## Background
People who have lost a hand below the elbow need a powered hand that they can control with the muscles left in the forearm. Orthopaedic workshops buy such hands, fit each to one wearer and service it for years. They lack one small enough for a slight adult. This brief is for a left myoelectric hand of small size with a quick-disconnect wrist and its own below-elbow socket.

## Goals
- Grip round objects, pinch between the thumb and two fingertips, hold a flat object against the index finger, and point.
- Pinch with 35 N. Close to a full fist, unloaded, within 1.5 s.
- Payload 1.8 kg at each fingertip and 2.7 kg at the thumb.
- Keep its grip when power is cut.
- Let the wearer take the hand off and put it on with the other hand alone, without tools, and turn it through a full circle to within 15 degrees of any angle, where it stays.
- Let a workshop change a damaged finger without opening the hand's covers.
- Give way when a finger is knocked toward the palm, and recover.

## Constraints
- 200 a year.
- Palm at most 80 mm wide, wrist face to fingertip at most 170 mm, wrist at most 55 mm across.
- At most 950 g with socket and battery.
- Static loads: 152 N carried in hooked fingers, 32 N on a fingertip, 40 N on the thumb either way, 500 N pushed along the forearm.
- 7.4 V rechargeable supply.
- The limb comes as a scan, 64 x 56 mm at the elbow. No straps over the shoulder.
- Two skin electrodes, each 27 x 18 x 9.5 mm, must stay against the skin.
- Daily indoor and outdoor wear, kept out of water.
- The maker machines and assembles in house, and buys castings, mouldings, printed parts, sheet work, springs, composites, surface treatment and electronics from regular suppliers.

---

## What the loads ask for
The fingertip is the hard case. A push of 32 N acts some 60 mm from the knuckle, while a drive inside a slim palm has a lever of only a few millimetres. Hundreds of newtons therefore reach the drive, and it must hold them without current. Pointing means that one finger stays out while the others close. The wearer has one free hand, so nothing at the wrist may need two.

## A motor for each finger, lying in the palm
One large motor with a differential would save parts, but it cannot point without a clutch on each finger. I give each digit its own motor. A motor inside the finger would free the palm, but motor and gearhead are 24 + 12.8 = 36.8 mm long and the first segment is 31 mm between pivots. The four finger motors therefore lie side by side in the palm. The fingers fan out at 3.5 degrees, with 16 mm between knuckles. At the motors' rear ends that leaves 11.6 mm, so 10 mm is about the largest motor that fits. The thumb is 76 mm long and holds its own.

## The screw that drives and holds
A worm at the knuckle would also hold, but its wheel would take the space that the finger's link needs. A lead screw of 3.5 x 0.8 mm lies in line with the motor instead. The gearhead gives 4.6 mNm x 25 x 0.8 = 92 N mm at stall, which makes about 300 N at the nut. The lead angle is 4.9 degrees, a little below the 6 degrees or so of friction angle that I expect of greased steel on bronze, so the grip should stay without power.

At 15,000 / 25 = 600 rpm the nut runs 8 mm/s. A finger turns at about 67 degrees a second, and a 90-degree fist takes 1.35 s.

The screw has its own four-point bearing, rated 300 N running and 960 N at rest, so the gearhead's shaft takes no thrust. Two dogs on the nut run in keyways and take the screw's torque. They are also the fingers' end stops.

## One drive, two finger joints
A tendon could bend the second joint, but it pulls one way only. I use a crossed four-bar: a 4 mm stainless link runs from the knuckle to the back of the fingertip segment, 31 mm from pin to pin. The nut pulls this link to close the finger, and a torsion spring opens it as the nut runs forward; both joints move together in both directions.

A small bronze clevis joins nut and link. Its waist is 1.1 x 1.5 = 1.65 mm2 and parts near 1.65 x 560 = 920 N. I estimate 630 N from the worst fingertip load, so the clevis survives that. It goes before the bearing dents at 960 N only if the bronze breaks below 960 / 1.65 = 582 MPa, so samples of each batch must be pulled apart. Its pin rides in a 3.7 mm slot of the link: a knocked finger folds by 30 to 40 degrees and the same spring brings it back.

Each knuckle slides into a dovetail in the chassis from the palm side and is locked by one set screw and a ball. With the nut's pin out and the nut withdrawn, the finger slides off past the covers.

## The thumb
A sixth motor to swing the thumb would add 18 g before its screw and bearing, and the wearer's other hand can do that job. The thumb swings by hand through 68 degrees between two stops, with one sprung ball that drops into a dimple at each. Two disc springs press the bracket between bronze washers: 2 x 357 N x 0.2 x 2.8 mm = 0.4 N m of friction.

Flexion is powered. The nut acts 11 mm from the pivot, so 300 N gives 3.3 N m at stall. A 40 N load at 62 mm needs 40 x 62 / 11 = 225 N, within the bearing's running rating. A rubber gaiter closes the moving base.

## A wrist for one hand
A threaded coupling would unscrew as the hand is turned, and a plain bayonet would confuse turning with release. Three 3.5 mm balls in a race of the spigot hold the hand axially and leave it free to turn. Four sprung balls in 18 notches hold the angle in steps of 20 degrees.

The wearer presses a button and turns the collar by 30 degrees. The latch then drops into a second notch and holds the collar open, so the same hand can let go, then twist the hand off its detents and pull. The departing spigot lifts a small ball that frees the latch. Pushed home again, the hand locks by itself. Insert, spigot and lock ring are hardenable 420 steel, because the balls bear on them.

## Hanging on the elbow
A silicone inner socket closes in by 8 mm above the epicondyles, and a band passes behind the arm. Its end lies in a cradle inside a rigid outer socket with a 2.5 mm wall. Two ribs stand 0.15 mm behind each electrode, so that the limb cannot push it away.

## Making 200 a year
- Covers, outer socket and fingertip segments are sintered PA12: no tools, and each socket can follow its own scan.
- Chassis, keel, deck and thumb frame are milled from 7075. The chassis drive bores and dovetails are cut with each finger's line set upright, because the lines fan out.
- The 800 first segments are hollow arches with scooped flanks, which suits investment casting in A356; only the pin holes are reamed.
- Screws, nuts, bushes and most wrist parts are turned. The flat clevises, the brake washers and the thumb's stop plate are laser-cut.
- Rubber pads and gaiter are pressed in simple moulds.
- Motors, bearings, ball plungers, electrodes, battery, charging panel and coaxial contacts are bought.

## Wires across moving joints
No wire enters a finger. Each motor has a six-wire lead to the board under the back shell. The thumb's lead passes beside the swing axis with slack under the gaiter. At the wrist a cable would wind up, so a coaxial plug with four bands carries supply, ground, open and close. Five stalled motors and the electronics draw about 5.2 A; the pack and the contacts allow 6 A. The electrode cables have enough slack for the inner socket to come out before they are unplugged.

## Building and servicing it
Fingers go on the chassis from index to little, each followed by its clevis and drive, so the pins can be pressed from the side that is still open. Keel with thumb bracket, deck, wrist plate, spigot and board follow, then palm cover, thumb, back shell and gaiter. The wrist unit is built round the spigot, which aligns it. The inner socket and the battery on its screwed lid go in last.

## Check against the brief
- **Grips:** met; each finger moves alone and the thumb has two positions.
- **Pinch 35 N:** to be tested. I estimate 24 N at each of two fingertips, 48 N together; the thumb gives 3.3 N m / 66 mm = 50 N at stall.
- **Fist in 1.5 s:** to be tested. It takes 1.35 s at 7.4 V and the motor's free speed; friction and a nearly empty battery can use up that margin.
- **Fingertip payload 1.8 kg (17.7 N):** missed for lifting from fully open, where I estimate 15.5 N at stall. The screw holds the load there but does not raise it. Further closed it lifts, above the drive's continuous rating, so only briefly. Before release the linkage must give the nut more than 17.7 / 15.5 = 1.14 times its present lever with the finger open, and the lift must then be tried over the whole stroke, because the 15.5 N is only an estimate. The gain must stay near that end, because over the whole stroke it would slow the fist to 1.35 x 1.14 = 1.54 s. The model still has the present linkage, without this gain.
- **Thumb payload 2.7 kg:** 26.5 N x 66 mm = 1.75 N m, under the 3.3 N m stall but above the rated 1.1 N m. Met for short lifts in the direction in which the thumb bends; across it only the swing's brake resists.
- **Grip without power:** to be tested under vibration, since the screws lock themselves by only about a degree.
- **One-handed wrist:** met for the angle: steps of 20 degrees leave it at most 10 off, where 15 are allowed. Taking the hand off and on is laid out for one hand without tools, but the effort against the sprung balls is to be tested. That the angle stays is to be tested: detents hold it, not a lock, with an estimated 1.6 N m against 0.9 N m when the thumb is pushed across.
- **Finger change:** to be tested. The finger slides off past the covers, but the nut's pin of an inner finger has to be pressed out and in between its neighbours.
- **Knocked finger:** it gives way from the open and relaxed positions. Its return, like ordinary opening, is to be tested: the spring gives about 8 N mm with the finger open, and the finger's own weight can ask for some 0.2 N x 30 mm = 6 N mm.
- **Size:** met; palm 68 mm of 80, length 153 mm of 170, wrist 48 mm of 55.
- **Mass 950 g:** estimated at 790 g; to be weighed.
- **152 N carried:** 51 N on each lock ball, and 76 N on each of the two elbow screws, whose flanged nuts hold in soft silicone; to be tested.
- **32 N on a fingertip, 40 N on the thumb, 500 N along the arm:** to be tested. The thumb bracket's horn sees an estimated 190 MPa.
- **7.4 V supply:** met by a 7.4 V lithium polymer pack, charged in the socket.
- **Limb and straps:** met in form: the liner is 64 x 56 mm inside before its wings close in, and nothing passes over the shoulder; comfort needs a fitting.
- **Electrodes on the skin:** backed by the ribs; to be tested on the wearer.
- **Environment:** to be tested; the finger joints are open and unsealed, so grit and water get in. This stays open: either the joints get seals, which the model lacks, or the buyer agrees to how often fingers are changed.
- **Years of service:** not shown; wear of the bronze nuts and fatigue of the return springs, at some 1000 MPa in the fist, need an endurance run.

The thumb's swing has no lock either. Pushed away from its stop with the thumb wide open, it gives way near 7 N at the tip: 0.4 N m / 57 mm. That is far below the 26.5 N payload and the 40 N load. I have to ask the buyer whether these also act across the thumb; if they do, the swing needs a lock and the wrist stronger detents, since 40 N x 45 mm = 1.8 N m exceeds their estimated 1.6 N m. Neither is drawn yet.

design.py (build123d, millimetres) builds the pieces and their assembly, and ends with product, the parts list, where each made piece names the folder of its shop programs. Its other words: bodies: what moves as one, the first standing still; joins: how the copies of a body hold; joints: a tree, each at 0 in the pose drawn; stops: copies that meet at the end of a range; loops: pins that close a linkage; couples: gears, screws, belts and cables; followers: pushed along until they touch; springs: their two ends; order: each copy with the way it comes from, and how far; show: about six seconds of the product at work; stands: false if it is held, hung or bolted down; mounted: what a wall, door or bench holds; slings: cloth or cord fast to two bodies; carries: the load of its use; yearly: how many are made in a year; spec: the ratings, loads, sizes and flows of such a product; drives: what moves each axis; tools: tool points with their payload; harnesses: wires and cables with their ends, holds and runs, cut to length. Part 1 of 4:

FILE: design.py
"""Small left myoelectric hand with five lead-screw drives, on a quick-disconnect wrist and a below-elbow socket."""

import cmath
import math
from collections import namedtuple
from functools import cache

from build123d import *


# A drilled hole. tap: depth of its thread; ream: depth of its fit; sink: diameter of its countersink.
Drilled = namedtuple("Drilled", "at along d depth tap ream sink pitch", defaults=(0, 0, 0, 0))
COARSE = {2: 0.4, 2.5: 0.45, 3: 0.5, 4: 0.7}
X, Y, Z = Vector(1, 0, 0), Vector(0, 1, 0), Vector(0, 0, 1)

# ---- Frames. Hand: x from the wrist to the fingertips, y toward the little finger, z out of the back.
AXIS_HEIGHT = 42.1
HAND = Plane(origin=(0, 0, AXIS_HEIGHT), x_dir=(-1, 0, 0), z_dir=(0, -1, 0)).location
WRIST = Plane.YZ.location  # round wrist pieces: z along the arm
INDEX_PIVOT, PALM_PITCH = (84, -16.2, 2.5), 8
PALM = Pos(*INDEX_PIVOT) * Rot(0, PALM_PITCH, 0)
FINGERS = ("index", "middle", "ring", "little")
FAN_RADIUS, FAN_STEP = 262, 3.5  # 16 mm between knuckles
LIFT, ROLL = (0, 1, -1, -4), (2, 0, -2, -4)  # the arch of the hand


def fan(k):
    return Pos(-FAN_RADIUS, 0, 0) * Rot(0, 0, k * FAN_STEP) * Pos(FAN_RADIUS, 0, 0)


def spot(frame, x=0, y=0, z=0):
    return (frame * Pos(x, y, z)).position


def way(frame, direction):
    return spot(frame, *direction) - spot(frame)


RAY = [fan(k) * Pos(0, 0, LIFT[k]) * Rot(ROLL[k], 0, 0) for k in range(4)]  # each finger's base pivot, in the palm

# ---- Finger: a crossed four-bar. Places in its plane are complex numbers, x + z j.
PIN, PIN_RUN, PRESS = 2, 2.05, 0.015  # a pressed pin's hole is reamed so much under size
PIVOT, PIVOT_RUN, BOND = 2.5, 2.55, 0.03  # a bonded bush's seat is reamed so much over size
BUSH_D, BUSH_L, KNUCKLE_BUSH_L = 3.5, 2.5, 1.7
RIVET_GRIP, RIVET_HEAD_D, RIVET_HEAD_T, RIVET_DIMPLE, RIVET_HOLLOW, RIVET_ROLL = 12.4, 3.8, 0.5, 0.7, 1.7, (3.4, 0.35)  # the hollow tail is rolled over to this diameter and height
BUSH_LEAD_IN = [(BUSH_D / 2 - 0.15, 0), (BUSH_D / 2, 0.3)]
LINK_PIN_L, LINK_PIN_HEAD = 9, (4.6, 0.8)
LINK_PIN_PROFILE = [(PIN / 2 - 0.2, LINK_PIN_L), (PIN / 2, LINK_PIN_L - 0.3), (PIN / 2, 0), (LINK_PIN_HEAD[0] / 2, 0), (LINK_PIN_HEAD[0] / 2, -LINK_PIN_HEAD[1])]
PROXIMAL_L, BASE_BEND, DISTAL_BEND, BASE_TRAVEL = 31, 32, 54, 90
LINK_PIVOT, DISTAL_EYE = complex(-4.1, -6.2), complex(-5.6, 4.6)
MIDDLE_PIVOT = cmath.rect(PROXIMAL_L, -math.radians(BASE_BEND))
LINK_END = MIDDLE_PIVOT + DISTAL_EYE * cmath.rect(1, -math.radians(DISTAL_BEND))
LINK_L, LINK_ANGLE = cmath.polar(LINK_END - LINK_PIVOT)
LINK_T, LINK_GAP, LINK_SHANK, LINK_EYE_R, LINK_HEAD_R, LINK_SLIT = 4, 4.2, 3.8, 2.3, 3.6, 1.2
LUG_R, LUG_ROOF, SLIT_FROM = 2.1, -3.6, 2
COIL_RELIEF = (5.9, 4.5)  # where the return spring stands over the link when the finger is open
LUG_PIN, FOLD_SLOT = complex(4.5, -5.8), 3.7  # the slot lets a knocked finger fold by 30 to 40 degrees, and ends before the lug meets the nut
CLEVIS_L, CLEVIS_T, CLEVIS_R, CLEVIS_NECK, CLEVIS_WAIST_R, CLEVIS_GAP = 7.8, 1.5, 1.9, 1.1, 2.5, 1.6
DRIVE_Z = -12.8
CRANK_PIN = LINK_PIVOT + LUG_PIN * cmath.rect(1, LINK_ANGLE)
NUT_PIN = complex(CRANK_PIN.real - math.sqrt(CLEVIS_L**2 - (CRANK_PIN.imag - DRIVE_Z) ** 2), DRIVE_Z)

KNUCKLE_ROOT, KNUCKLE_R, KNUCKLE_AXIS, KNUCKLE_W = -10, 6, 3.4, 9.4
NOSE_FROM, NOSE_TIP, KNUCKLE_FOOT, KNUCKLE_FRONT, KNUCKLE_LEDGE = -3, 4.4, -9.6, 3.2, 3.2
DOVETAIL_W, DOVETAIL_DEEP, DOVETAIL_ANGLE, DOVETAIL_TOP, DOVETAIL_PLAY = 8.6, 2.2, 60, -0.5, 0.04
LOCK_BALL, LOCK_BALL_X, LOCK_BALL_Z, LOCK_SCREW_X = 2.5, -11.3, -0.5, -9.3  # the ball passes the M3 core
SPRING_WIRE, SPRING_R, SPRING_TURNS, SPRING_PITCH, SPRING_LEGS, SPRING_PRELOAD = 0.6, 3.2, 8, 0.62, (4, 10), 95  # 8 N mm open, 20 N mm and 1000 MPa in the fist
ARBOR_D, ARBOR_L, COIL_GAP, COIL_FLOOR = 5.2, 5.6, 6, -3.8
SPRING_W = SPRING_PITCH * (SPRING_TURNS + BASE_BEND / 360)
SPRING_SEAT = SPRING_R + SPRING_WIRE / 2
KNUCKLE_SLOT_END, KNUCKLE_PITCH = -7.1, (FAN_RADIUS + KNUCKLE_ROOT) * math.radians(FAN_STEP)

SEGMENT_ROWS = [(-4, 6.7, 11.8), (4, 6.7, 11.6), (12, 6.35, 11.0), (20, 6.2, 10.6), (28, 6.2, 10.4), (36, 6.2, 10.4)]  # x, half width, crown
SEGMENT_R, CHANNEL_W, CHANNEL_TOP, EAR_R, TIP_EAR_R = 5.2, 9.8, 8.7, 3, 2.4
SCOOP_AT, SCOOP_L, SCOOP_R = (11.2, 7.3, 11.5), 12, 4.5
CORE_FROM, CORE_TO, CORE_R, CORE_Z = 4.9, 14, 7, 5.5
SEGMENT_BELLY, SEGMENT_FRONT, SEGMENT_REAR = [(8, 0.4), (17, 1.6), (25, -0.6)], [(24, 4.6), (21.8, 7.5), (21.4, 13)], [(1.4, 13), (2.9, 8), (2.6, 4.6)]  # its edges from the side
LINK_PAD_W, LINK_PAD_OUTLINE = 9, [(6.4, -1), (3.6, -3.6), (3.6, -7), (9.4, -9), (15, -8.8), (19, -3.9), (19, -1)]
LINK_PAD_DIMPLE, LINK_PAD_DIMPLE_AT = (8.6, 3.6, 0.4), (10.6, -5.5)

DISTAL_L = {"long": 38.5, "medium": 34.5, "short": 28}
DISTAL_OF = ("medium", "long", "medium", "short")
DISTAL_FORK_W, HEEL_R, HEEL_CHAMFER = 9.4, 2.9, 0.6
HEEL_EDGE = [(2, -3.2), (-1.8, -2.6), (-7.4, 2.2), (-8.5, 4.8), (-7.4, 6.9), (-5.6, 7.5), (-4.2, 8.1), (-3.6, 10)]
DISTAL_PIN_L = 8.8  # its ends lie inside the bushes, so that they pass between the segment's ears however the link floats
DISTAL_PIN_PROFILE = [(PIVOT / 2 - 0.2, DISTAL_PIN_L), (PIVOT / 2, DISTAL_PIN_L - 0.3), (PIVOT / 2, 0)]
PAD_L, PAD_SEAT, PAD_SLOPE = 17, 0.6, 3
# Rows of a lofted body: x, y0, y1, z0, z1, fullness above and below (2 is an ellipse), height of the widest line.
TIP_PAD_ROWS = [(-17, -1.5, 1.5, -0.9, 1, 2, 2.4, 0.2), (-15, -3.3, 3.3, -2.2, 2, 2, 2.4, 0.2), (-10, -4.8, 4.8, -4, 3, 2, 2.5, 0.2),
                (-5, -4.8, 4.8, -3.8, 3, 2, 2.5, 0.2), (-2, -3.7, 3.7, -2.6, 2, 2, 2.4, 0.2), (-0.6, -1.8, 1.8, -1.1, 1, 2, 2.2, 0.2)]

# ---- Drive, the same for fingers and thumb: z forward from the front of its bearing
BEARING_BORE, BEARING_D, BEARING_W = 4, 9, 2.5
MOTOR_D, MOTOR_L, GEARHEAD_L, MOTOR_THREAD, MOTOR_PITCH = 10, 24, 12.8, 4.3, 0.5
SPANNER_HOLES, SPANNER_HOLE_D, SPANNER_HOLE_DEEP, SPANNER_Z = 6, 2, 1.3, 2.5 - BEARING_W - GEARHEAD_L  # in the gearhead's rear flange, for a pin spanner
SCREW_D, SCREW_LEAD, SCREW_L, SHOULDER_D, SHOULDER_L, TANG_W, TANG_L = 3.5, 0.8, 14.9, 5.6, 0.5, 1.2, 1.6
RELIEF_D, RELIEF_L = 2.45, 1.5  # the thread runs out into this groove, so the nut runs free right to its stop
THREAD_FROM = SHOULDER_L + RELIEF_L
THRUST_D, THRUST_L, THRUST_PITCH, THRUST_FLATS, FLATS_L = 6.8, 3, 0.5, 6, 1.2
NUT_D, NUT_BORE, NUT_NOSE, NUT_TAIL, NUT_SLOT, NUT_TAP = 5.95, 6, 1.8, 16.2, 4.3, 15.6
THUMB_NUT_TAIL = 18.65  # its dogs meet the bearing when the thumb is fully open, before the screw's tip reaches the horn
# Two dogs on the nut's tail run in keyways beside its guide and take the screw's 92 N mm, with 17 N each. They are also the stops that the drive homes on:
# ahead at the keyways' ends, with 3.5 full turns still in the nut, and behind on the bearing's outer ring, 0.3 before the screw's shoulder.
DOG_W, DOG_AT, DOG_L, DOG_PROUD, DOG_ANGLE, DOG_NECK_D, DOG_NECK_L, DOG_RECESS_D, DOG_BLANK_D = 3.1, 2.75, 3, 0.8, 45, 5, 3.3, 6.2, 9
KEYWAY_D, KEYWAY_L = 3.2, 13.8
KEYWAYS = [spot(Rot(0, 0, DOG_ANGLE), side * DOG_AT) for side in (-1, 1)]
FINGER_BEARING_X = -33  # in the fist the nut has withdrawn behind the dovetail, and the finger slides off past it
MOTOR_END = -BEARING_W - GEARHEAD_L - MOTOR_L
SEAT_L = 1.6
SCREW_END = -BEARING_W - THRUST_L
SCREW_PROFILE = [(SCREW_D / 2 - 0.45, SCREW_L), (SCREW_D / 2, SCREW_L - 0.45), (SCREW_D / 2, SHOULDER_L), (SHOULDER_D / 2, SHOULDER_L)]
SCREW_TAIL = [(BEARING_BORE / 2 - 0.3, SCREW_END), (BEARING_BORE / 2, SCREW_END + 0.3), (BEARING_BORE / 2, 0), (SHOULDER_D / 2, 0)]
THRUST_PROFILE = [(SHOULDER_D / 2, -BEARING_W), (THRUST_D / 2, -BEARING_W - 0.6), (THRUST_D / 2, SCREW_END)]  # it touches the inner ring only
FINGER_DRIVE = Plane(origin=(FINGER_BEARING_X, 0, DRIVE_Z), x_dir=(0, 0, 1), z_dir=(1, 0, 0)).location

# ---- Chassis, deck and board, in the palm's frame
CHASSIS_REAR, CHASSIS_WALL, CHASSIS_SIDE = FINGER_BEARING_X - BEARING_W - MOTOR_THREAD, -15, 6.2
CHASSIS_TOP, CHASSIS_BOTTOM, CHASSIS_CHIN, CHIN_FROM, WALL_TOP, LITTLE_DROP, CHASSIS_BEVEL = -5.3, -20.3, -18, -23, 5.5, 3, (3, 4)
CHASSIS_POCKETS = [fan(k) * Pos(-19.4, 0, 0) for k in (0.51, 1.49, 2.46)]
CHASSIS_POCKET_D = 5
CHASSIS_CORNERS = [(0, -1, WALL_TOP, 1), (3, 1, WALL_TOP + LIFT[3], 1), (0, -1, CHASSIS_BOTTOM, -1), (3, 1, CHASSIS_BOTTOM - LITTLE_DROP, -1)]  # finger, side, height, up or down
LOCK_DIMPLE = Drilled((KNUCKLE_ROOT - DOVETAIL_DEEP, 0, LOCK_BALL_Z), -X, 1.9, 0)
DECK_T, DECK_STEM_W, DECK_FOOT_L, DECK_FOOT_TOP, DECK_BOSS = 3, 6, 6, 4.5, 1.5
DECK_Y, DECK_SCREW_Z, DECK_NECK, DECK_HEAD = 16.6, 14.5, -44, [(-31, 2.5), (-21.5, 2.5), (-24, 39.5), (-33.5, 39.5), (-33.5, 28)]
DECK_SCREWS = [spot(fan(k), -26.5, 0, CHASSIS_TOP) for k in (0.5, 2.46)]
KEEL_SCREWS = [spot(fan(k), -26.5, 0, CHASSIS_BOTTOM) for k in (0.5, 1.5)]
BOARD_X, BOARD_Y, BOARD_T, BOARD_Z = (-62, -20), (0, 41), 1, CHASSIS_TOP + DECK_T + DECK_BOSS
BOARD_WING = (-53, -4.5)  # carries the index motor's socket
BOARD_SCREWS = [(-26, 14), (-27, 26.4), (-51, DECK_Y)]
SUPPLY_PADS, SUPPLY_PINS, MOTOR_PINS = (-43.6, 26.2), ("VBAT", "GND", "OPEN", "CLOSE"), ("M1", "M2", "+3V3", "GND", "A", "B")


def motor_nets(axis):
    return [pin if pin in ("+3V3", "GND") else f"{axis.upper()}_{pin}" for pin in MOTOR_PINS]


# JST SH sockets: x, y, angle, nets
BOARD_SOCKETS = {**{f"J{k + 2}": (-58.9, 0.7 + 11.5 * k, 270, motor_nets(name)) for k, name in enumerate(FINGERS)}, "J6": (-47.4, 3.1, 0, motor_nets("thumb")),
                 "J7": (-38, 3.1, 0, ("+3V3", "GND", "HALL")), "J8": (-48, 37.9, 180, ("KEY", "GND")), "J9": (-41, 37.9, 180, ("VIB_P", "VIB_N"))}

# ---- Keel and thumb
SWING_AT, SWING_ANGLE, SWING_TRAVEL, OPPOSED = (28, -16, -15.5), 140, 68, 60  # opposed, it meets index and middle finger
LATERAL = OPPOSED - SWING_TRAVEL
SWING = Pos(*SWING_AT) * Rot(SWING_ANGLE, 0, 0)
THUMB_PIVOT, THUMB_TILT, THUMB_OPEN, THUMB_CLOSE, THUMB_ARM = 8, 4, 28, 12, 11
THUMB = SWING * Pos(0, 0, THUMB_PIVOT) * Rot(0, -THUMB_TILT, 0)
EYE_X, EYE_Z, EYE_SLOT, HORN_REAR, HORN_FRONT, HORN_TOP, HORN_BEVELS = -3, 19.05, 1.1, -8.5, 1.2, 23.1, (3.9, 2.5)
HORN_T, HORN_GAP, HORN_SLOT = 2.5, 2.6, 5.2  # the horn, and the nut's fork round it; 40 N on the thumb's back give 190 MPa in the corner of its eye
SLIDER_D, SLIDER_W = 4.4, 3.4
THUMB_NUT_X = (EYE_X + THUMB_ARM * math.sin(math.radians(THUMB_TILT))) / math.cos(math.radians(THUMB_TILT))
THUMB_BEARING_X = 22.8
THUMB_DRIVE = Plane(origin=(THUMB_BEARING_X, 0, THUMB_ARM), x_dir=(0, 0, 1), z_dir=(-1, 0, 0)).location
BARREL_D, BARREL_BORE, BARREL_END, YOKE_X, YOKE_GAP, YOKE_ROOF, SLIT_END, SLIT_W = 12.4, 10.4, 50, (-3.2, 4), 6.2, 4.6, 6.7, 3.2  # the barrel carries the cover past the motor
SLIT_TOP, PIN_NOTCH = THUMB_ARM + 5.2, (2.4, -1)
WINDOW_X, WINDOW_W, WINDOW_FLOOR = THUMB_BEARING_X - SPANNER_Z, 4, -3.5  # lets the pin spanner swing 70 degrees on the gearhead
HUB_D, HUB_X, SHAFT_D, BLADE_T, WING_END, WING_R = 8, (-9.5, 10.3), 3, 6, -4, 6.3
# The swing's brake: the shaft screws into the front lug and draws the rear one onto two bronze washers, with 357 N from two opposed disc springs. It holds 0.4 N m:
# the thumb is pushed across with 20 N, which put 0.9 N m on the wrist's detents.
WASHER_T, DISC_T, DISC_CONE, DISC_SQUEEZE, SHAFT_HEAD, SHAFT_THREAD, SHAFT_SLOT = 0.5, 0.5, 0.2, 0.15, (5.5, 1.6), 5.5, 0.8
DISC_H = DISC_T + DISC_CONE - DISC_SQUEEZE
LUG_X = (HUB_X[0] - WASHER_T, HUB_X[1] + WASHER_T)
KEEL_BOTTOM, KEEL_Y, KEEL_END, LUG_T, LUG_END = -19.2, (-5.5, 8.2), 59, (2.5, 4.5), -20
SHAFT_X = LUG_X[0] - LUG_T[0] - 2 * DISC_H
SHAFT_L = round(LUG_X[1] + LUG_T[1] - SHAFT_X, 1)
STOP_SEAT, STOP_T, STOP_SCREW, STOP_TIP, STOP_W = -16.5, 1.5, (21.5, 1.2), -10.8, 8
DETENT_X, DETENT_NOSE, ADJUSTER_X, COVER_SCREW_X = 8.1, 4.3, 5.6, 17.5
DETENT_RIDE, ADJUSTER_SEAT, ADJUSTER_OUT = 0.34, (2.3, THUMB_PIVOT + 1.2), 0.45
PLUNGER_L, PLUNGER_BALL, PLUNGER_STROKE, KEEL_SCREW_SEAT = 9, 2.5, 0.8, 2.2
KEEL_BOSS, KEEL_FLANK = (33, -8.5), -12.6
THUMB_LEAD = (4.7, THUMB_ARM + 5.8)  # the motor lead's channel
THUMB_SCREW_Y = -8.6
BLADE_END, BLADE_TOP = ADJUSTER_X + 2.8, THUMB_PIVOT + 2.8
THUMB_ROWS = [(14, -8.6, 8.6, 3.5, 21.2, 2.4, 2.4, 12), (22, -9.2, 9.2, 3.4, 21.3, 2.4, 2.5, 12), (30, -9, 9, 2.5, 21, 2.5, 2.8, 11.7), (42, -8.4, 8.4, 2.7, 20.5, 2.6, 2.8, 11.5),
              (57, -8.4, 8.4, 2.6, 20, 2.6, 2.8, 11.2), (65, -7.9, 7.9, 3, 17.8, 2.5, 2.7, 10.2), (71, -6.3, 6.3, 4.3, 14.7, 2.2, 2.4, 9.3), (74.5, -4.2, 4.2, 6.6, 12.6, 2.1, 2.2, 9.6),
              (76, -2, 2, 9, 11.5, 2, 2, 10.2)]
THUMB_PAD_T = 1.1
THUMB_PAD_EDGE = [(27.5, 0), (28, 6), (32, 11.6), (41, 13.4), (52, 11), (62, 7.6), (67, 8.8), (72, 13), (75, 17)]
THUMB_GROOVES = [(59, 7.4, 3.15), (62, 7.4, 3.3), (65, 7.1, 3.55), (68, 6.5, 4.05)]  # x, half width and height of the floor
TREAD_L, TREAD_OVALS, TREAD_GROOVE = 16.4, (8.6, 5.6, 2.6), 0.7
# Rings of the gaiter, in the middle of its wall, about the swing axis: heel x, z, crotch x, z, half width, height of the fold, middle y, fullness.
# Three folds round the heel run out into one deep fold in the crotch, which pays out as the thumb lifts and swings.
GAITER_RINGS = [(-15.4, -9, 20, -9, 15.1, 0, -1, 3.2), (-15.4, -3, 20, -3, 15.1, 0, -1, 3.2), (-15.4, 4, 20, 3.2, 14.8, 0, -0.8, 3), (-14.6, 10, 18.4, 6.2, 13.7, -0.9, -0.4, 2.6),
                (-16, 17, 13.2, 6.8, 12.9, 2, 0, 2.4), (-11.6, 21.6, 11, 8.7, 12.3, -1.4, 0, 2.3), (-5.4, 28.1, 13.2, 10.7, 12.1, 2, 0, 2.3), (1.7, 28, 17.6, 11.2, 11.9, -1.1, 0, 2.3),
                (6.6, 32.6, 21, 11.5, 11.7, 1.6, 0, 2.3), (12, 31.9, 23.4, 11.9, 10.9, 0, 0, 2.4), (16.6, 31.2, 25.5, 12.3, 9.9, 0, 0, 2.45), (21, 31.5, 30, 12.3, 9.9, 0, 0, 2.45)]
GAITER_T, CUFF_BEAD_W, CUFF_GROOVE, CUFF_STRETCH = 0.9, 1.6, 0.4, 0.5  # the bead is moulded 5 % smaller than its groove
HEEL_BOSS_D, HEEL_BOSS_X = 12.2, (-20, -12)  # the palm's shoulder over the swing shaft's head

# ---- Covers
PALM_ROWS = [(0, -22.5, 22.5, -22.5, 22.5, 2, 2, 0), (4, -22.8, 22.7, -22.6, 22.5, 2, 2, 0), (10, -28, 27, -23, 22.3, 2.3, 2.3, 0), (15, -30, 31, -23, 22, 2.5, 2.6, 0),
             (22, -30, 33.3, -23, 22, 2.6, 2.8, 0), (36, -30, 36, -22.8, 22, 2.6, 3.1, -1), (50, -30, 38, -22.6, 21.8, 2.5, 3.4, -2), (60, -28.7, 39.3, -22.3, 20.6, 2.5, 3.5, -3),
             (67, -27, 39.5, -20.6, 17.5, 2.9, 3.7, -3), (72, -25.6, 39.2, -18.8, 15.4, 3.6, 4.2, -3), (77, -22.8, 38, -18, 13.2, 4.4, 4.6, -3)]
COVER_T, COVER_FROM, BAND_FROM, SEAM_Z, SEAM = 1.4, 1.9, -19, -13.5, 0.2
ARCH, VALLEY, THUMB_HOLLOW = 0.045, 2.8, 1.4  # the knuckle end sinks toward the little finger, and dips between the knuckles
LOBES, VALLEY_FLOORS = [(-22.5, 14), (-15, 8.9), (-9, 5.7)], (6.7, 6.6, 4.9)  # the band: x and radius; height between the knuckles
KEY = Pos(40.6, 5.3, 18.3) * Rot(0, 0, 2.6) * Rot(0, 2.2, 0)
KEY_L, KEY_W, KEY_SUNK = 44, 15.4, 0.4
KEY_DISH = [(1.5, 5), (1.8, 3), (2.5, 1.4), (4.2, 0.2)]  # height, and distance from the key's edge
KEY_BEAK = [(12, -7.5), (19, -7.8), (23.4, -2.4), (24.6, 0), (23.4, 2.4), (19, 7.8), (12, 7.5)]  # the recess runs out to a point toward the knuckles
SWITCH_D, SWITCH_T, SWITCH_LEAD = 11, 0.6, 6
SHELL_SCREWS = [(-30, -9.3), (-54, 47.2)]  # in the palm's frame
PALM_SCREWS = [(9.5, 1.2), (46, 1.2)]
FINGER_WAY_PLAY = 0.4  # the palm cover's lip stands so far behind the floors of the knuckles' guides

# ---- Wrist: z along the arm, 0 at the hand's base. 45 mm chassis, 25 mm quick-disconnect build height.
WRIST_D, PLATE_T, PLATE_RIM, PLATE_SEAT_D, PILOT_D = 45, 4, 1.8, 41.8, 11
FRAME_SCREWS = [(DECK_Y + INDEX_PIVOT[1], DECK_SCREW_Z), (-2.4, -14), (4.8, -14)]
PLATE_PROFILE = [(PLATE_SEAT_D / 2 - 0.4, PLATE_T), (PLATE_SEAT_D / 2, PLATE_T - 0.4), (PLATE_SEAT_D / 2, PLATE_RIM), (WRIST_D / 2 - 0.3, PLATE_RIM), (WRIST_D / 2, PLATE_RIM - 0.3), (WRIST_D / 2, 0)]
COUPLING_D, JOURNAL_END, SPIGOT_L, SPIGOT_PCD, SPIGOT_SEAT, JACK_D, JACK_L = 27, -16.5, 27, 17, -6.5, 8, 11
NOTCH_Z, NOTCHES, NOTCH_D = -7, 18, 2
DETENT_ANGLES, DETENT_D, DETENT_SUNK = (0, 80, 180, 260), 4, 0.32  # four sprung balls in the notches hold the turn against 1.6 N m
LOCK_Z, BALL_D, BALL_R, LIP_D, LIP_T = -13.5, 3.5, 14.4, 3.35, 0.3  # a lip at the floor of each ball's hole keeps it from dropping into the bore
SPIGOT_R, RACE_R = COUPLING_D / 2 - 0.025, BALL_R - 0.05  # a ball lies in the race before it reaches its lip, and has 0.1 of play under the lock ring
LAND_R = SPIGOT_R - 0.05
WELL_D, WELL_FLOOR, SEAL_Z, SEAL_ROOT, SEAL_W = 12, -28, -25.5, 10.4, 1.4  # the contacts lie in a well behind all the holes, sealed by an O-ring 10 x 1
INSERT_NOSE_D, INSERT_D, INSERT_PILOT, INSERT_FLOOR, INSERT_END, INSERT_PCD, PLUG_D = 35, 32.35, 30, -23, -31, 24.5, 10
KEEPER_R, KEEPER_RIM_R, KEEPER_L, KEEPER_T, KEEPER_TRAVEL, KEEPER_SLIT, KEEPER_SLITS = 13.35, 13.8, 6.2, 0.9, 4, (1.5, 4), 8
KEEPER_WIRE, KEEPER_COIL_D, KEEPER_TURNS, KEEPER_FREE = 0.9, 15, 2.5, 20  # 11 N coupled, 7.7 N with the hand off
COIL_SEAT_D, COIL_SEAT_Z, KEEPER_FACE_T = 15.4, -24, 2.2  # a seat in the insert and one in the keeper centre the spring
KEEPER_RECESS_D, KEEPER_FITTED, KEEPER_STOP = 2 * KEEPER_RIM_R + 0.3, JOURNAL_END - KEEPER_T - COIL_SEAT_Z, JOURNAL_END - KEEPER_L + KEEPER_T + KEEPER_TRAVEL
COLLAR_D, COLLAR_Z, COLLAR_NECK_D, COLLAR_RIBS, COLLAR_NOTCH, COLLAR_TURN = 48, (-19.8, -4), 41, 20, 30, 30
LOCK_RING_D, LOCK_RING_BORE, LOCK_RING_L, COLLAR_PIN_R, COLLAR_PIN_DEEP = 40, 32.4, 9, 18.1, 3
# Two springs lie in arcs of the lamination ring and press the lock ring's pins: 0.09 N m locked, 0.15 N m open. The third pin is the stop.
COLLAR_PINS, ARC_D, ARC_WIRE, ARC_FITTED, ARC_DEEP = (30, 150, 270), 3, 0.35, 32, 3.2
ARC_FROM, ARC_TO = (math.degrees(s / COLLAR_PIN_R) for s in (PIN / 2, PIN / 2 + ARC_FITTED))
# A rocker in the collar, on the palm's side, latches it shut. With its button pressed the collar turns, and the nose drops into a second notch that holds it open,
# so the wearer's one hand is free to pull. As the spigot leaves, its land lifts a ball under the nose, and the collar is cocked again.
LATCH_ANGLE, LATCH_R, LATCH_ARC, LATCH_W, LATCH_T, LATCH_LIFT, LATCH_PIN, LATCH_PIN_L = 280, 22, 45, 3, 4, 6, 1.5, 12
CATCH_W, CATCH_L, CATCH_FLOORS = 4.2, 8.4, (15, 15.6)  # shut and open; the nose bears in line with its pin, so no torque lifts it
BUTTON_ARC, BUTTON_UNDER, GUARD_ARC, DISH_ARC, DISH_R, DISH_FLOOR = 79, 21.4, (-12, 58), 74, 9, 21.8
LATCH_COIL_D, LATCH_WIRE, LATCH_TURNS, LATCH_FREE, LATCH_FITTED, LATCH_COIL_ARC, LATCH_COIL_FLOOR = 3.6, 0.4, 3.5, 6, 4, 70, 17.3  # 4 to 6 N
TRIP_D, TRIP_LIP_D, TRIP_LIP_T, TRIP_RELIEF = 3, 2.9, 0.2, (8, 8.6, 8)  # the lock ring's relief for the lifted ball: angle, offset, radius
TRIP_R, LATCH_ROOM = RACE_R - (BALL_D - TRIP_D) / 2, LATCH_T + 0.5
LATCH = Rot(0, 0, LATCH_ANGLE) * Pos(0, 0, LOCK_Z)
LATCH_PIVOT, LATCH_COIL = Rot(0, 0, LATCH_ARC) * Pos(LATCH_R, 0, 0), Rot(0, 0, LATCH_COIL_ARC) * Pos(LATCH_COIL_FLOOR, 0, 0) * Rot(0, 90, 0)
CATCHES = [Rot(0, 0, a) * LATCH for a in (0, COLLAR_TURN)]
RING_Z, RING_FLANGE_D, RING_SHANK_D, RING_END = (-24, -20), 47, 41, -35
SPIGOT_PROFILE = [(PILOT_D / 2 - 0.42, 3), (PILOT_D / 2 - 0.02, 2.6), (PILOT_D / 2 - 0.02, 0), (SPIGOT_R - 0.3, 0), (SPIGOT_R, -0.3), (SPIGOT_R, LOCK_Z)]
SPIGOT_NOSE = [(WELL_D / 2 - 0.35, -SPIGOT_L), (WELL_D / 2 - 0.05, 0.3 - SPIGOT_L), (WELL_D / 2 - 0.05, JOURNAL_END), (LAND_R - 0.4, JOURNAL_END), (LAND_R, JOURNAL_END + 0.4),
               (LAND_R, LOCK_Z)]  # the balls step down from its leading land onto the keeper
JACK_THREAD = Drilled((0, 0, -SPIGOT_L), Z, JACK_D, SPIGOT_L + 5, tap=JACK_L + 1, pitch=0.5)
INSERT_PILOT_R = INSERT_PILOT / 2 - 0.05
INSERT_PROFILE = [(INSERT_PILOT_R - 0.5, INSERT_END), (INSERT_PILOT_R, INSERT_END + 0.5), (INSERT_PILOT_R, COLLAR_Z[0]), (INSERT_D / 2 - 0.4, COLLAR_Z[0]), (INSERT_D / 2, COLLAR_Z[0] + 0.4),
                  (INSERT_D / 2, -2), (INSERT_NOSE_D / 2, -2), (INSERT_NOSE_D / 2, -0.9), (INSERT_NOSE_D / 2 - 0.8, -0.1)]
INSERT_BORE = [(COUPLING_D / 2 + 0.7, -0.1), (COUPLING_D / 2, -2), (COUPLING_D / 2, INSERT_FLOOR)]
INSERT_WELL = [(COIL_SEAT_D / 2, INSERT_FLOOR), (COIL_SEAT_D / 2, COIL_SEAT_Z), (WELL_D / 2 + 0.35, COIL_SEAT_Z), (WELL_D / 2, COIL_SEAT_Z - 0.7), (WELL_D / 2, WELL_FLOOR)]
KEEPER_PROFILE = [(KEEPER_R - 0.1, 0), (KEEPER_R, -0.1), (KEEPER_R, KEEPER_T - KEEPER_L), (KEEPER_RIM_R, KEEPER_T - KEEPER_L), (KEEPER_RIM_R, 0.6 - KEEPER_L), (KEEPER_R, -KEEPER_L)]
KEEPER_BORE = [(KEEPER_R - KEEPER_T, -KEEPER_L), (KEEPER_R - KEEPER_T, -KEEPER_FACE_T), (COIL_SEAT_D / 2, -KEEPER_FACE_T), (COIL_SEAT_D / 2, -KEEPER_T), (WELL_D / 2 + 0.25, -KEEPER_T)]
RING_PROFILE = [(RING_SHANK_D / 2 - 0.6, RING_END), (RING_SHANK_D / 2, RING_END + 0.6), (RING_SHANK_D / 2, RING_Z[0]), (RING_FLANGE_D / 2, RING_Z[0]),
                (RING_FLANGE_D / 2, RING_Z[1] - 0.4), (RING_FLANGE_D / 2 - 0.4, RING_Z[1])]
RING_SEAT = [(INSERT_PILOT / 2 + 0.35, RING_Z[1]), (INSERT_PILOT / 2, RING_Z[1] - 0.4), (INSERT_PILOT / 2, INSERT_END)]
RING_BORE, RING_WINDOW, RING_GROOVES = 18.5, 35, (-28.5, -32.5)
RELEASE_R, RELEASE_AT, RELEASE_L = 4, 13.3, 5.5  # the pockets' ramps of 30 to 43 degrees push the balls back in
RELEASE_POCKETS = [spot(Rot(0, 0, 120 * k - COLLAR_TURN), RELEASE_AT, 0, LOCK_RING_L) for k in range(3)]
INSERT_SCREWS = [spot(Rot(0, 0, 120 * k + 60), INSERT_PCD / 2) for k in range(3)]  # they clock the balls to the lock ring's stop

# ---- Socket
SOCKET_ROWS = [(-256, -32, 41.5, -33, 33), (-206, -32, 41.5, -33, 33), (-190, -29, 41, -32.7, 32.7), (-168, -26.3, 38.5, -31, 31), (-137, -25.3, 35, -29.5, 29.5),
               (-107, -24.3, 32, -27.8, 27.8), (-77, -23.2, 28.8, -25.8, 25.8), (-47, -22.7, 25.4, -23.8, 23.8), (-22, -22.4, 22.4, -22.4, 22.4)]
LINER_ROWS = [(-258, -29.2, 38.7, -30.2, 30.2), (-207, -29.2, 38.7, -30.2, 30.2), (-190, -26.1, 37.5, -28.5, 28.5), (-176, -23.8, 34, -23.5, 23.5), (-162, -20, 29.5, -19.5, 19.5),
              (-135, -14, 22.5, -16.5, 16.5), (-126, -8.5, 17, -12, 12), (-122, -1, 9.5, -5, 5)]  # the limb's end
# The socket hangs on the elbow: the liner's wings thicken and close in by 8 mm above the epicondyles, and a band joins them behind the arm, above the olecranon.
WING_PADS = [(-260, 4), (-236, 4), (-212, 0)]  # x, and what each wing gains inside
ELBOW_BAND = Plane(origin=(-234, -8, 0), x_dir=-X, z_dir=-Y).location * Rot(0, 30, 0)
BAND_REACH, BAND_SPAN, BAND_R, BAND_W, BAND_T = 16, 53, 20, 15, 3
SOCKET_T, LINER_T, PANEL_T, PANEL_GAP, PANEL_EDGE_R = 2.5, 2, 1.2, 0.15, 0.7
# A cradle on three bulkheads carries the liner's end, and so the stump; its two halves leave a way for the electrodes and their cables.
CRADLE_X, CRADLE_T, CRADLE_GAP, CRADLE_BULKHEADS, CRADLE_WAYS = (-178, -122.6), 1.6, 0.15, (-178, -150, -131), (22.6, 10)
SOCKET_RIM = [(-184, -40), (-185, -29), (-191, -24.5), (-204, -23), (-220, -21.5), (-233, -17.5), (-238, -10), (-235, -2), (-226, 6), (-216, 17), (-208, 30), (-204, 48)]
LINER_RIM = [(-190, -40), (-191, -31), (-196, -27.5), (-208, -26.5), (-224, -25.5), (-237, -21), (-244, -12), (-241, -2), (-230, 8), (-219, 19), (-211, 31), (-208, 48)]
SLEEVE_EDGE = [(-62, -34), (-63, -25), (-68, -20.5), (-79, -15.5), (-93, -9), (-110, -0.5), (-128, 10.5), (-144, 21.5), (-155, 31), (-160, 46)]
SLEEVE_WINDOW = [(-36, 30), (-45, 19), (-58, 12.5), (-76, 10.5), (-95, 13), (-113, 20), (-124, 29), (-128, 40)]
LID_EDGE = [(-41, 30), (-50, 20), (-62, 16), (-76, 15), (-94, 18), (-107, 24), (-114, 31), (-116, 40)]
TOP_COVER_EDGE = [(-86, -34), (-87, -25), (-92, -20.5), (-104, -12.5), (-118, -3.5), (-134, 4), (-149, 6.5), (-162, 2.5), (-169, -7), (-172, -19), (-172, -34)]
ELBOW_SCREW, ELBOW_SEATS = (-229, -10.5), (-0.3, -5)
ANCHOR_D, ANCHOR_L = 13, 3.5  # the sleeve nut's broad flange clamps the liner's wing
CHARGER = Plane(origin=(-122, -25, 0), x_dir=(1, 0, 0), z_dir=(0, -1, 0)).location * Rot(0, 2, 0)
CHARGER_L, CHARGER_W, BUTTON_X, PORT_X, LAMP_X = 46, 18, 12, -3, -14
LAMP_D, LAMP_GRID = 1.4, (3, 2.8, 2, 3)
TENDON_AT, TENDON_L, TENDON_W = (-232, -17, 0), 81, 22
BATTERY, BATTERY_AT = (50, 19, 24), (-80, 20.5)
HATCH = Plane((BATTERY_AT[0], BATTERY_AT[1], 0), x_dir=X, z_dir=Y).location
LID_SCREWS, LID_BOSS, INSERT_L = [Plane((x, y, 0), x_dir=X, z_dir=Y).location for x, y in ((-49, 26.7), (-111, 33.4))], 2, 4
ELECTRODE, ELECTRODE_AT = (27, 18, 9.5), (-148, 4.5, 14.4)
ELECTRODE_GRIP = 0.5  # the liner's collar is stretched so far on each side as the electrode is pushed in
BACKING_SPAN, BACKING_RAMP = 12, (20, 8)  # two ribs behind each electrode keep it against the skin; the ramp's run and rise lead it in
FUSE_D, FUSE_T, FUSE_R, FUSE_ANGLE = 7.4, 3, 13.2, 115


# ---- Holes, shared with the programs
KNUCKLE_HOLES = [Drilled((0, KNUCKLE_W / 2, 0), -Y, BUSH_D + BOND, 12.5, ream=10.4), Drilled((LINK_PIVOT.real, KNUCKLE_W / 2, LINK_PIVOT.imag), -Y, PIN - PRESS, 12, ream=10.4),
                 Drilled((LOCK_SCREW_X, 0, KNUCKLE_FOOT), Z, 3, 11, tap=9.6),
                 Drilled((KNUCKLE_ROOT - DOVETAIL_DEEP + 0.1, 0, LOCK_BALL_Z), X, 2.6, 3)]
LINK_HOLES = [Drilled((x, LINK_T / 2, 0), -Y, d, 6, ream=4.6) for x, d in ((0, PIN_RUN), (LINK_L, PIVOT - PRESS))]
SEGMENT_HOLES = [Drilled((x, RIVET_GRIP / 2, 0), -Y, PIVOT + 0.02, 15, ream=13.5) for x in (0, PROXIMAL_L)]
DISTAL_HOLES = [Drilled((p.real, DISTAL_FORK_W / 2, p.imag), -Y, BUSH_D + BOND, 12) for p in (0j, DISTAL_EYE)]
DISTAL_SEATS = [h._replace(d=BUSH_D + 0.1) for h in DISTAL_HOLES]  # the sintered holes, drilled true; each pair of bushes is bonded in on one mandrel
CLEVIS_HOLES = [Drilled((x, 0, CLEVIS_T), -Z, d, CLEVIS_T + 2, ream=CLEVIS_T + 0.5) for x, d in ((0, PIN - PRESS), (CLEVIS_L, PIN_RUN))]
NUT_HOLES = [Drilled((0, NUT_D / 2, 0), -Y, PIN - PRESS, 8, ream=6.5)]
CHASSIS_HOLES = [*(Drilled(p, -Z, 3, 8, tap=6.2) for p in DECK_SCREWS), *(Drilled(p, Z, 3, 8, tap=6.8) for p in KEEL_SCREWS)]
DECK_HOLES = [*(Drilled(p + Z * DECK_T, -Z, 3.2, 4, sink=6.8) for p in DECK_SCREWS), *(Drilled((x, y, BOARD_Z), -Z, 2, 6.5, tap=5.4) for x, y in BOARD_SCREWS)]
DECK_FOOT_HOLE = Drilled(spot(PALM.inverse(), PLATE_T, *FRAME_SCREWS[0]), way(PALM.inverse(), X), 3, 9, tap=7.6)
KEEL_HOLES = [*(Drilled((PLATE_T, y, z), X, 3, 8.5, tap=7) for y, z in FRAME_SCREWS[1:]),
              Drilled((SWING_AT[0] + LUG_X[0] - LUG_T[0], *SWING_AT[1:]), X, SHAFT_D + 0.03, LUG_T[0] + 2, ream=LUG_T[0] + 1),
              Drilled((SWING_AT[0] + LUG_X[1] + LUG_T[1], *SWING_AT[1:]), -X, SHAFT_D, LUG_T[1] + 2, tap=LUG_T[1] + 1),
              Drilled((SWING_AT[0] + DETENT_X, KEEL_BOSS[1], SWING_AT[2]), Y, 4, 18, tap=9)]
KEEL_FACE_HOLES = [Drilled((*STOP_SCREW, STOP_SEAT), Z, 4, 11, tap=9.2), *(Drilled((x, y, KEEL_BOTTOM), Z, 2, 5, tap=4) for x, y in PALM_SCREWS)]
WING = Rot(-SWING_ANGLE - LATERAL, 0, 0)  # the bracket's stop wing lies square to the keel in the lateral position
BRACKET_BORE = Drilled((HUB_X[1], 0, 0), -X, SHAFT_D + 0.05, 22, ream=20.2)
BRACKET_HOLES = [Drilled((0, BLADE_T / 2, THUMB_PIVOT), -Y, 2.55, 8.5, ream=6.8), Drilled((ADJUSTER_X, 0, ADJUSTER_SEAT[1]), -Z, 3, 6.4, tap=5.6),
                 Drilled(spot(WING, HUB_X[0], 4.3, 1), X, 2.05, 1.2),
                 *(Drilled(spot(WING * Rot(-a, 0, 0), DETENT_X, HUB_D / 2), way(WING * Rot(-a, 0, 0), -Y), 2.2, 0.1) for a in (0, SWING_TRAVEL))]
HOUSING_HOLES = [Drilled((0, BARREL_D / 2, 0), -Y, 2.5 - PRESS, 15, ream=13.2), Drilled((COVER_SCREW_X, -BARREL_D / 2, THUMB_ARM), Y, 2, 5.4, tap=4.2)]
SPIGOT_SCREWS = [spot(Rot(0, 0, 40 + 90 * k), SPIGOT_PCD / 2) for k in range(4)]
PLATE_HOLES = [*(Drilled((y, z, 0), Z, 3.2, 5, sink=6.8) for y, z in FRAME_SCREWS), *(Drilled(p, Z, 2.5, 6.2, tap=5) for p in SPIGOT_SCREWS)]
RING_HOLES = [Drilled(p + Z * INSERT_END, -Z, 3.2, 5) for p in INSERT_SCREWS]
LOCK_RING_HOLES = [Drilled(spot(Rot(0, 0, a), COLLAR_PIN_R), Z, PIN_RUN, COLLAR_PIN_DEEP + 0.7, ream=COLLAR_PIN_DEEP + 0.1) for a in COLLAR_PINS]
SPIGOT_HOLES = [Drilled(spot(Rot(0, 0, a), SPIGOT_R, 0, NOTCH_Z), way(Rot(0, 0, a), -X), DETENT_D + 0.05, DETENT_SUNK + PLUNGER_L) for a in DETENT_ANGLES]
INSERT_HOLES = [*(Drilled(spot(Rot(0, 0, 360 / NOTCHES * k), INSERT_D / 2, 0, NOTCH_Z), way(Rot(0, 0, 360 / NOTCHES * k), -X), NOTCH_D, 3.5) for k in range(NOTCHES)),
                *(Drilled(p + Z * INSERT_END, Z, 3, 5.5, tap=4.75) for p in INSERT_SCREWS)]
BALL_HOLES = [Drilled(spot(Rot(0, 0, 120 * k), INSERT_D / 2, 0, LOCK_Z), way(Rot(0, 0, 120 * k), -X), BALL_D + 0.1, (INSERT_D - COUPLING_D) / 2 - LIP_T) for k in range(3)]
TRIP_HOLE = Drilled(spot(CATCHES[1], INSERT_D / 2), way(CATCHES[1], -X), TRIP_D + 0.1, (INSERT_D - COUPLING_D) / 2 - TRIP_LIP_T)
LATCH_HOLE = Drilled(spot(LATCH_PIVOT, z=LATCH_T / 2), -Z, LATCH_PIN + 0.05, LATCH_T + 0.5)

LATCH_PIN_SEAT = Drilled(spot(LATCH * LATCH_PIVOT, z=COLLAR_Z[0] - LOCK_Z), Z, LATCH_PIN + 0.05, LOCK_Z + LATCH_PIN_L / 2 - COLLAR_Z[0])
LATCH_COIL_SEAT = Drilled(spot(LATCH * LATCH_COIL, z=LOCK_RING_D / 2 - LATCH_COIL_FLOOR), way(LATCH * LATCH_COIL, -Z), LATCH_COIL_D + 0.2, LOCK_RING_D / 2 - LATCH_COIL_FLOOR)


# ---- Shaping tools
def pitch_of(hole):
    return hole.pitch or COARSE[hole.d]


def rod(at, along, d, length):
    return Solid.make_cylinder(d / 2, length, Plane(Vector(at), z_dir=along))


def block(x, y, z):
    return Solid.make_box(x[1] - x[0], y[1] - y[0], z[1] - z[0], Plane((x[0], y[0], z[0])))


def turned(profile):
    """The solid that an outline of (radius, z) sweeps about z."""
    with BuildPart() as part:
        with BuildSketch(Plane.XZ):
            Polygon(*profile, align=None)
        revolve(axis=Axis.Z)
    return part.part


def drillings(holes):
    """What drill, tap and countersink take out; threads stand at their major diameter."""
    out = []
    for h in holes:
        r, core = h.d / 2, (h.d - pitch_of(h)) / 2 if h.tap else h.d / 2
        mouth = [(h.sink / 2, -0.3), (h.sink / 2, 0), (r, h.sink / 2 - r)] if h.sink else [(r, -0.3)]
        thread = [(r, h.tap), (core, h.tap)] if h.tap else []
        out.append(Plane(Vector(h.at), z_dir=h.along) * turned([(0, -0.3), *mouth, *thread, (core, h.depth), (0, h.depth + 0.6 * core)]))
    return out


def eased(rows, count):
    """Rows at even steps, on curves that pass through the given ones and never overshoot them."""
    steps = [math.hypot(b[0] - a[0], max(abs(v - u) for u, v in zip(a[1:5], b[1:5]))) for a, b in zip(rows, rows[1:])]
    rates = [[(v - u) / h for u, v in zip(a, b)] for a, b, h in zip(rows, rows[1:], steps)]
    slopes = [rates[0], *([2 * p * q / (p + q) if p * q > 0 else 0 for p, q in zip(a, b)] for a, b in zip(rates, rates[1:])), rates[-1]]
    out = []
    for i in range(count):
        s, k = i * sum(steps) / (count - 1), 0
        while k < len(steps) - 1 and s > steps[k]:
            s, k = s - steps[k], k + 1
        t, h = s / steps[k], steps[k]
        out.append([(1 + 2 * t) * (1 - t) ** 2 * a + t * (1 - t) ** 2 * h * p + t * t * (3 - 2 * t) * b + t * t * (t - 1) * h * q
                    for a, b, p, q in zip(rows[k], rows[k + 1], slopes[k], slopes[k + 1])])
    return out


def oval(above, below, count):
    """Points round a unit superellipse, from near its lowest one."""
    for k in range(count):
        c, s = math.cos(a := 2 * math.pi * (k + 0.5) / count - math.pi / 2), math.sin(a)
        n = above if s > 0 else below
        r = (abs(c) ** n + abs(s) ** n) ** (-1 / n)
        yield r * c, r * s


def skin(rings):
    """A smooth solid through closed rings of points, each drawn as two tangent halves."""
    wires = []
    for ring in rings:
        n = len(ring)
        slope = [(ring[(i + 1) % n] - ring[i - 1]) / 2 for i in (0, n // 2, 0)]
        wires.append(Wire([Edge.make_spline([*ring, ring[0]][k * n // 2:(k + 1) * n // 2 + 1], slope[k:k + 2], parameters=list(range(n // 2 + 1)), scale=False) for k in (0, 1)]))
    return Solid.make_loft(wires)


def body(rows, inset=0.0, count=16, around=24, warp=Vector):
    """A smooth solid along x through the rows, with its skin moved in by inset."""
    rows = eased([(*r, 2, 2, 0)[:8] for r in rows], count)
    rings = []
    for k, row in enumerate(rows):
        a, b = rows[max(k - 1, 0)], rows[min(k + 1, count - 1)]
        y0, y1, z0, z1 = (row[i] + inset * min(math.hypot(1, (b[i] - a[i]) / (b[0] - a[0])), 1.5) * (1 if i % 2 else -1) for i in range(1, 5))
        x, (above, below, mid) = row[0], row[5:]
        rings.append([warp(x, (y0 + y1) / 2 + c * (y1 - y0) / 2, mid + s * (z1 - mid if s > 0 else mid - z0)) for c, s in oval(above, below, around)])
    return skin(rings)


def trim(edge, *corners, plane=Plane.XY):
    """All that lies between a curved trim line and some corners, right through the piece."""
    with BuildPart() as part:
        with BuildSketch(plane):
            with BuildLine():
                Spline(*edge)
                Polyline(edge[-1], *corners, edge[0])
            make_face()
        extrude(amount=50, both=True)
    return part.part


def stadium(frame, length, width, z0, z1, corner=None):
    with BuildPart() as part:
        with BuildSketch(Plane(frame).offset(z0)):
            RectangleRounded(length, width, corner) if corner else SlotOverall(length, width)
        extrude(amount=z1 - z0)
    return part.part


def fan_line(x, side):
    """The line in plan that stands square to each finger at x, from the thumb side to the little finger's."""
    mitre = (FAN_RADIUS + x) * math.tan(math.radians(FAN_STEP / 2))
    return [(p.X, p.Y) for p in (spot(fan(0), x, -side), *(spot(fan(k), x, mitre) for k in range(3)), spot(fan(3), x, side))]


def fan_block(x0, x1, side, z0, z1):
    with BuildPart() as part:
        with BuildSketch(Plane.XY.offset(z0)):
            Polygon(*fan_line(x1, side), *fan_line(x0, side)[::-1], align=None)
        extrude(amount=z1 - z0)
    return part.part


def flat(c):
    return c.real, c.imag


def drive_seat(length):
    """Nut bore with its two keyways, bearing seat and gearhead thread (M10 x 0.5), in line."""
    mouth, core = -BEARING_W - MOTOR_THREAD - 1, (MOTOR_D - MOTOR_PITCH) / 2
    with BuildPart() as part:
        add(turned([(0, mouth), (MOTOR_D / 2, mouth), (MOTOR_D / 2, -BEARING_W), (core, -BEARING_W), (core, -SEAT_L), (BEARING_D / 2, -SEAT_L), (BEARING_D / 2, 0),
                    (NUT_BORE / 2, 0), (NUT_BORE / 2, length), (0, length)]))
        add([rod(p, Z, KEYWAY_D, KEYWAY_L) for p in KEYWAYS])
    return part.part


CUT, KEEP = Mode.SUBTRACT, Mode.INTERSECT


# ---- Fingers
def dovetail_outline(x, play, foot):
    half = DOVETAIL_W / 2 - play - (x - KNUCKLE_ROOT + DOVETAIL_DEEP) / math.tan(math.radians(DOVETAIL_ANGLE))
    a, b, c, d, e = ((x, *p) for p in ((-half, foot), (-half, DOVETAIL_TOP), (0, DOVETAIL_TOP + half), (half, DOVETAIL_TOP), (half, foot)))
    return Wire([Edge.make_line(a, b), Edge.make_three_point_arc(b, c, d), Edge.make_line(d, e)])


def dovetail(play, foot):
    """The knuckle's tenon, or its guide: open toward the palm, with a round end as the stop."""
    return Solid.make_loft([dovetail_outline(x, play, foot).close() for x in (KNUCKLE_ROOT - DOVETAIL_DEEP + 2.5 * play, KNUCKLE_ROOT + 0.3)], ruled=True)


def make_knuckle():
    with BuildPart() as part:
        with BuildSketch(Plane.XY.offset(KNUCKLE_AXIS)):
            with BuildLine():
                Polyline((NOSE_FROM, KNUCKLE_R), (KNUCKLE_ROOT, KNUCKLE_R), (KNUCKLE_ROOT, 0), (NOSE_TIP, 0))
                Bezier((NOSE_TIP, 0), (NOSE_TIP, KNUCKLE_R), (NOSE_FROM, KNUCKLE_R), weights=[1, math.sqrt(0.5), 1])
            make_face()
        revolve(axis=Axis((0, 0, KNUCKLE_AXIS), X))
        add([block((-20, 10), y, (-10, KNUCKLE_LEDGE)) for y in ((KNUCKLE_W / 2, 9), (-9, -KNUCKLE_W / 2))], mode=CUT)  # room for the segment's ears
        with BuildSketch(Plane.XZ) as cheeks:
            Polygon((KNUCKLE_ROOT, KNUCKLE_FOOT), (-2.8, KNUCKLE_FOOT), (KNUCKLE_FRONT, -1.2), (KNUCKLE_FRONT, KNUCKLE_LEDGE), (KNUCKLE_ROOT, KNUCKLE_LEDGE), align=None)
            fillet(cheeks.vertices().filter_by(lambda v: v.X > KNUCKLE_ROOT + 1), 2.6)
        extrude(amount=KNUCKLE_W / 2, both=True)
        add(block((KNUCKLE_SLOT_END, 10), (-LINK_GAP / 2, LINK_GAP / 2), (-15, SPRING_SEAT)), mode=CUT)  # takes the link
        with BuildSketch(Plane.XY.offset(COIL_FLOOR)):  # takes the return spring
            SlotCenterToCenter(2 * SPRING_LEGS[0], COIL_GAP)
        extrude(amount=SPRING_SEAT - COIL_FLOOR, mode=CUT)
        add(dovetail(DOVETAIL_PLAY, KNUCKLE_FOOT))
        add(drillings(KNUCKLE_HOLES), mode=CUT)
    return part.part


def channel(inset=0.0, x=(-12, 44), foot=-20):
    """The hollow of the proximal segment."""
    with BuildPart() as part:
        with BuildSketch(Plane.YZ.offset(x[0])) as arch:
            half, top = CHANNEL_W / 2 - inset, CHANNEL_TOP - inset
            Polygon((-half, foot), (half, foot), (half, top), (-half, top), align=None)
            fillet(arch.vertices().group_by(Axis.Y)[-1], half - 0.3)
        extrude(amount=x[1] - x[0])
    return part.part


def segment_form():
    """The outside of the proximal segment, as the wax die gives it."""
    with BuildPart() as scoop:
        with BuildSketch():
            Ellipse(SCOOP_L, SCOOP_R)
            split(bisect_by=Plane.ZX)
        revolve(axis=Axis.X)
    with BuildPart() as part:
        for x, half, top in SEGMENT_ROWS:
            with BuildSketch(Plane.YZ.offset(x)) as section:
                Polygon((-half, -5), (half, -5), (half, top), (-half, top), align=None)
                fillet(section.vertices().group_by(Axis.Y)[-1], SEGMENT_R)
        loft()
        with BuildSketch(Plane.XZ):
            with BuildLine():
                end = PROXIMAL_L
                ThreePointArc((0, EAR_R), (-EAR_R, 0), (0, -EAR_R))
                Spline((0, -EAR_R), *SEGMENT_BELLY, (end, -TIP_EAR_R), tangents=((1, 0), (1, 0)))
                ThreePointArc((end, -TIP_EAR_R), (end + TIP_EAR_R, 0), (end, TIP_EAR_R))
                Spline((end, TIP_EAR_R), *SEGMENT_FRONT, tangents=((-1, 0), (0, 1)))
                Line(SEGMENT_FRONT[-1], SEGMENT_REAR[0])
                Spline(*SEGMENT_REAR, (0, EAR_R), tangents=((0.3, -1), (-1, 0)))
            make_face()
        extrude(amount=10, both=True, mode=KEEP)
        add([Pos(SCOOP_AT[0], side * SCOOP_AT[1], SCOOP_AT[2]) * Rot(90, 0, 0) * scoop.part for side in (-1, 1)], mode=CUT)
        add([rod(Y * side * RIVET_GRIP / 2, Y * side, RIVET_HEAD_D + 0.4, 2) for side in (-1, 1)], mode=CUT)  # the base rivet's heads lie flush
    return part.part


def make_proximal_segment():
    with BuildPart() as part:
        add(segment_form())
        add(channel(), mode=CUT)
        add(drillings(SEGMENT_HOLES), mode=CUT)
    return part.part


def make_segment_core():
    """Fills the segment ahead of the knuckle's nose, and seats the return spring's long leg."""
    with BuildPart() as part:
        add(channel(0.1, (CORE_FROM - 1, CORE_TO), SPRING_SEAT))
        with Locations((CORE_FROM + CORE_R, 0, CORE_Z)):
            Sphere(CORE_R, rotation=(90, 0, 0), mode=KEEP)
    return part.part


def make_coupling_link():
    with BuildPart() as part:
        with BuildSketch(Plane.XZ) as side:
            with Locations((LINK_L / 2, 0)):
                Rectangle(LINK_L, LINK_SHANK)
            Circle(LINK_EYE_R)
            Rectangle(LUG_PIN.real, LINK_EYE_R, align=(Align.MIN, Align.MAX))
            with Locations((LINK_L, 0)):
                Circle(LINK_HEAD_R)
            with Locations((LUG_PIN.real + FOLD_SLOT / 2, LUG_PIN.imag - LUG_R)):
                RectangleRounded(FOLD_SLOT + 2 * LUG_R, LUG_R + 1 - LUG_PIN.imag, LUG_R, align=(Align.CENTER, Align.MIN))
            with Locations(COIL_RELIEF):
                Circle(SPRING_SEAT + 0.3, mode=CUT)
            with Locations(flat(LUG_PIN + FOLD_SLOT / 2)):
                SlotCenterToCenter(FOLD_SLOT, PIN_RUN, mode=CUT)
        extrude(amount=LINK_T / 2, both=True)
        add(block((-5, 16), (-CLEVIS_GAP / 2, CLEVIS_GAP / 2), (-10, LUG_ROOF)), mode=CUT)  # takes the clevis link
        add(block((LINK_L - 6, LINK_L + 6), (-LINK_SLIT / 2, LINK_SLIT / 2), (SLIT_FROM, 6)), mode=CUT)  # the head is slit above and ahead of its pin
        add(block((LINK_L + SLIT_FROM, LINK_L + 6), (-LINK_SLIT / 2, LINK_SLIT / 2), (-6, 6)), mode=CUT)
        add(drillings(LINK_HOLES), mode=CUT)
    return part.part


def make_link_pad():
    """The grip under the proximal segment; it straddles the link's lug. The drive pin is pushed out through the hole at the slot's far end."""
    with BuildPart() as part:
        with BuildSketch(Plane.XZ) as side:
            Polygon(*LINK_PAD_OUTLINE, align=None)
            fillet(side.vertices().filter_by(lambda v: v.Y < -2), 2)
        extrude(amount=LINK_PAD_W / 2, both=True)
        fillet([e for f in part.faces().filter_by(Axis.Y) for e in f.edges() if e.center().Z < -1.1], 1.2)
        length, width, deep = LINK_PAD_DIMPLE
        add([stadium(Plane.XZ.location * Pos(*LINK_PAD_DIMPLE_AT, side * LINK_PAD_W / 2), length, width, -deep, deep) for side in (-1, 1)], mode=CUT)
        half = LINK_T / 2 + 0.1
        add([block((0, 25), (-half, half), (-LINK_SHANK / 2 - 0.1, 0)), block((0, LUG_PIN.real + FOLD_SLOT + LUG_R + 0.8), (-half, half), (-10, 0))], mode=CUT)
        add(rod((LUG_PIN.real + FOLD_SLOT, -LINK_PAD_W, LUG_PIN.imag), Y, PIN + 0.4, 2 * LINK_PAD_W), mode=CUT)
    return part.part


def pad_seat(length):
    return Pos(length, 0, PAD_SEAT) * Rot(0, PAD_SLOPE, 0)
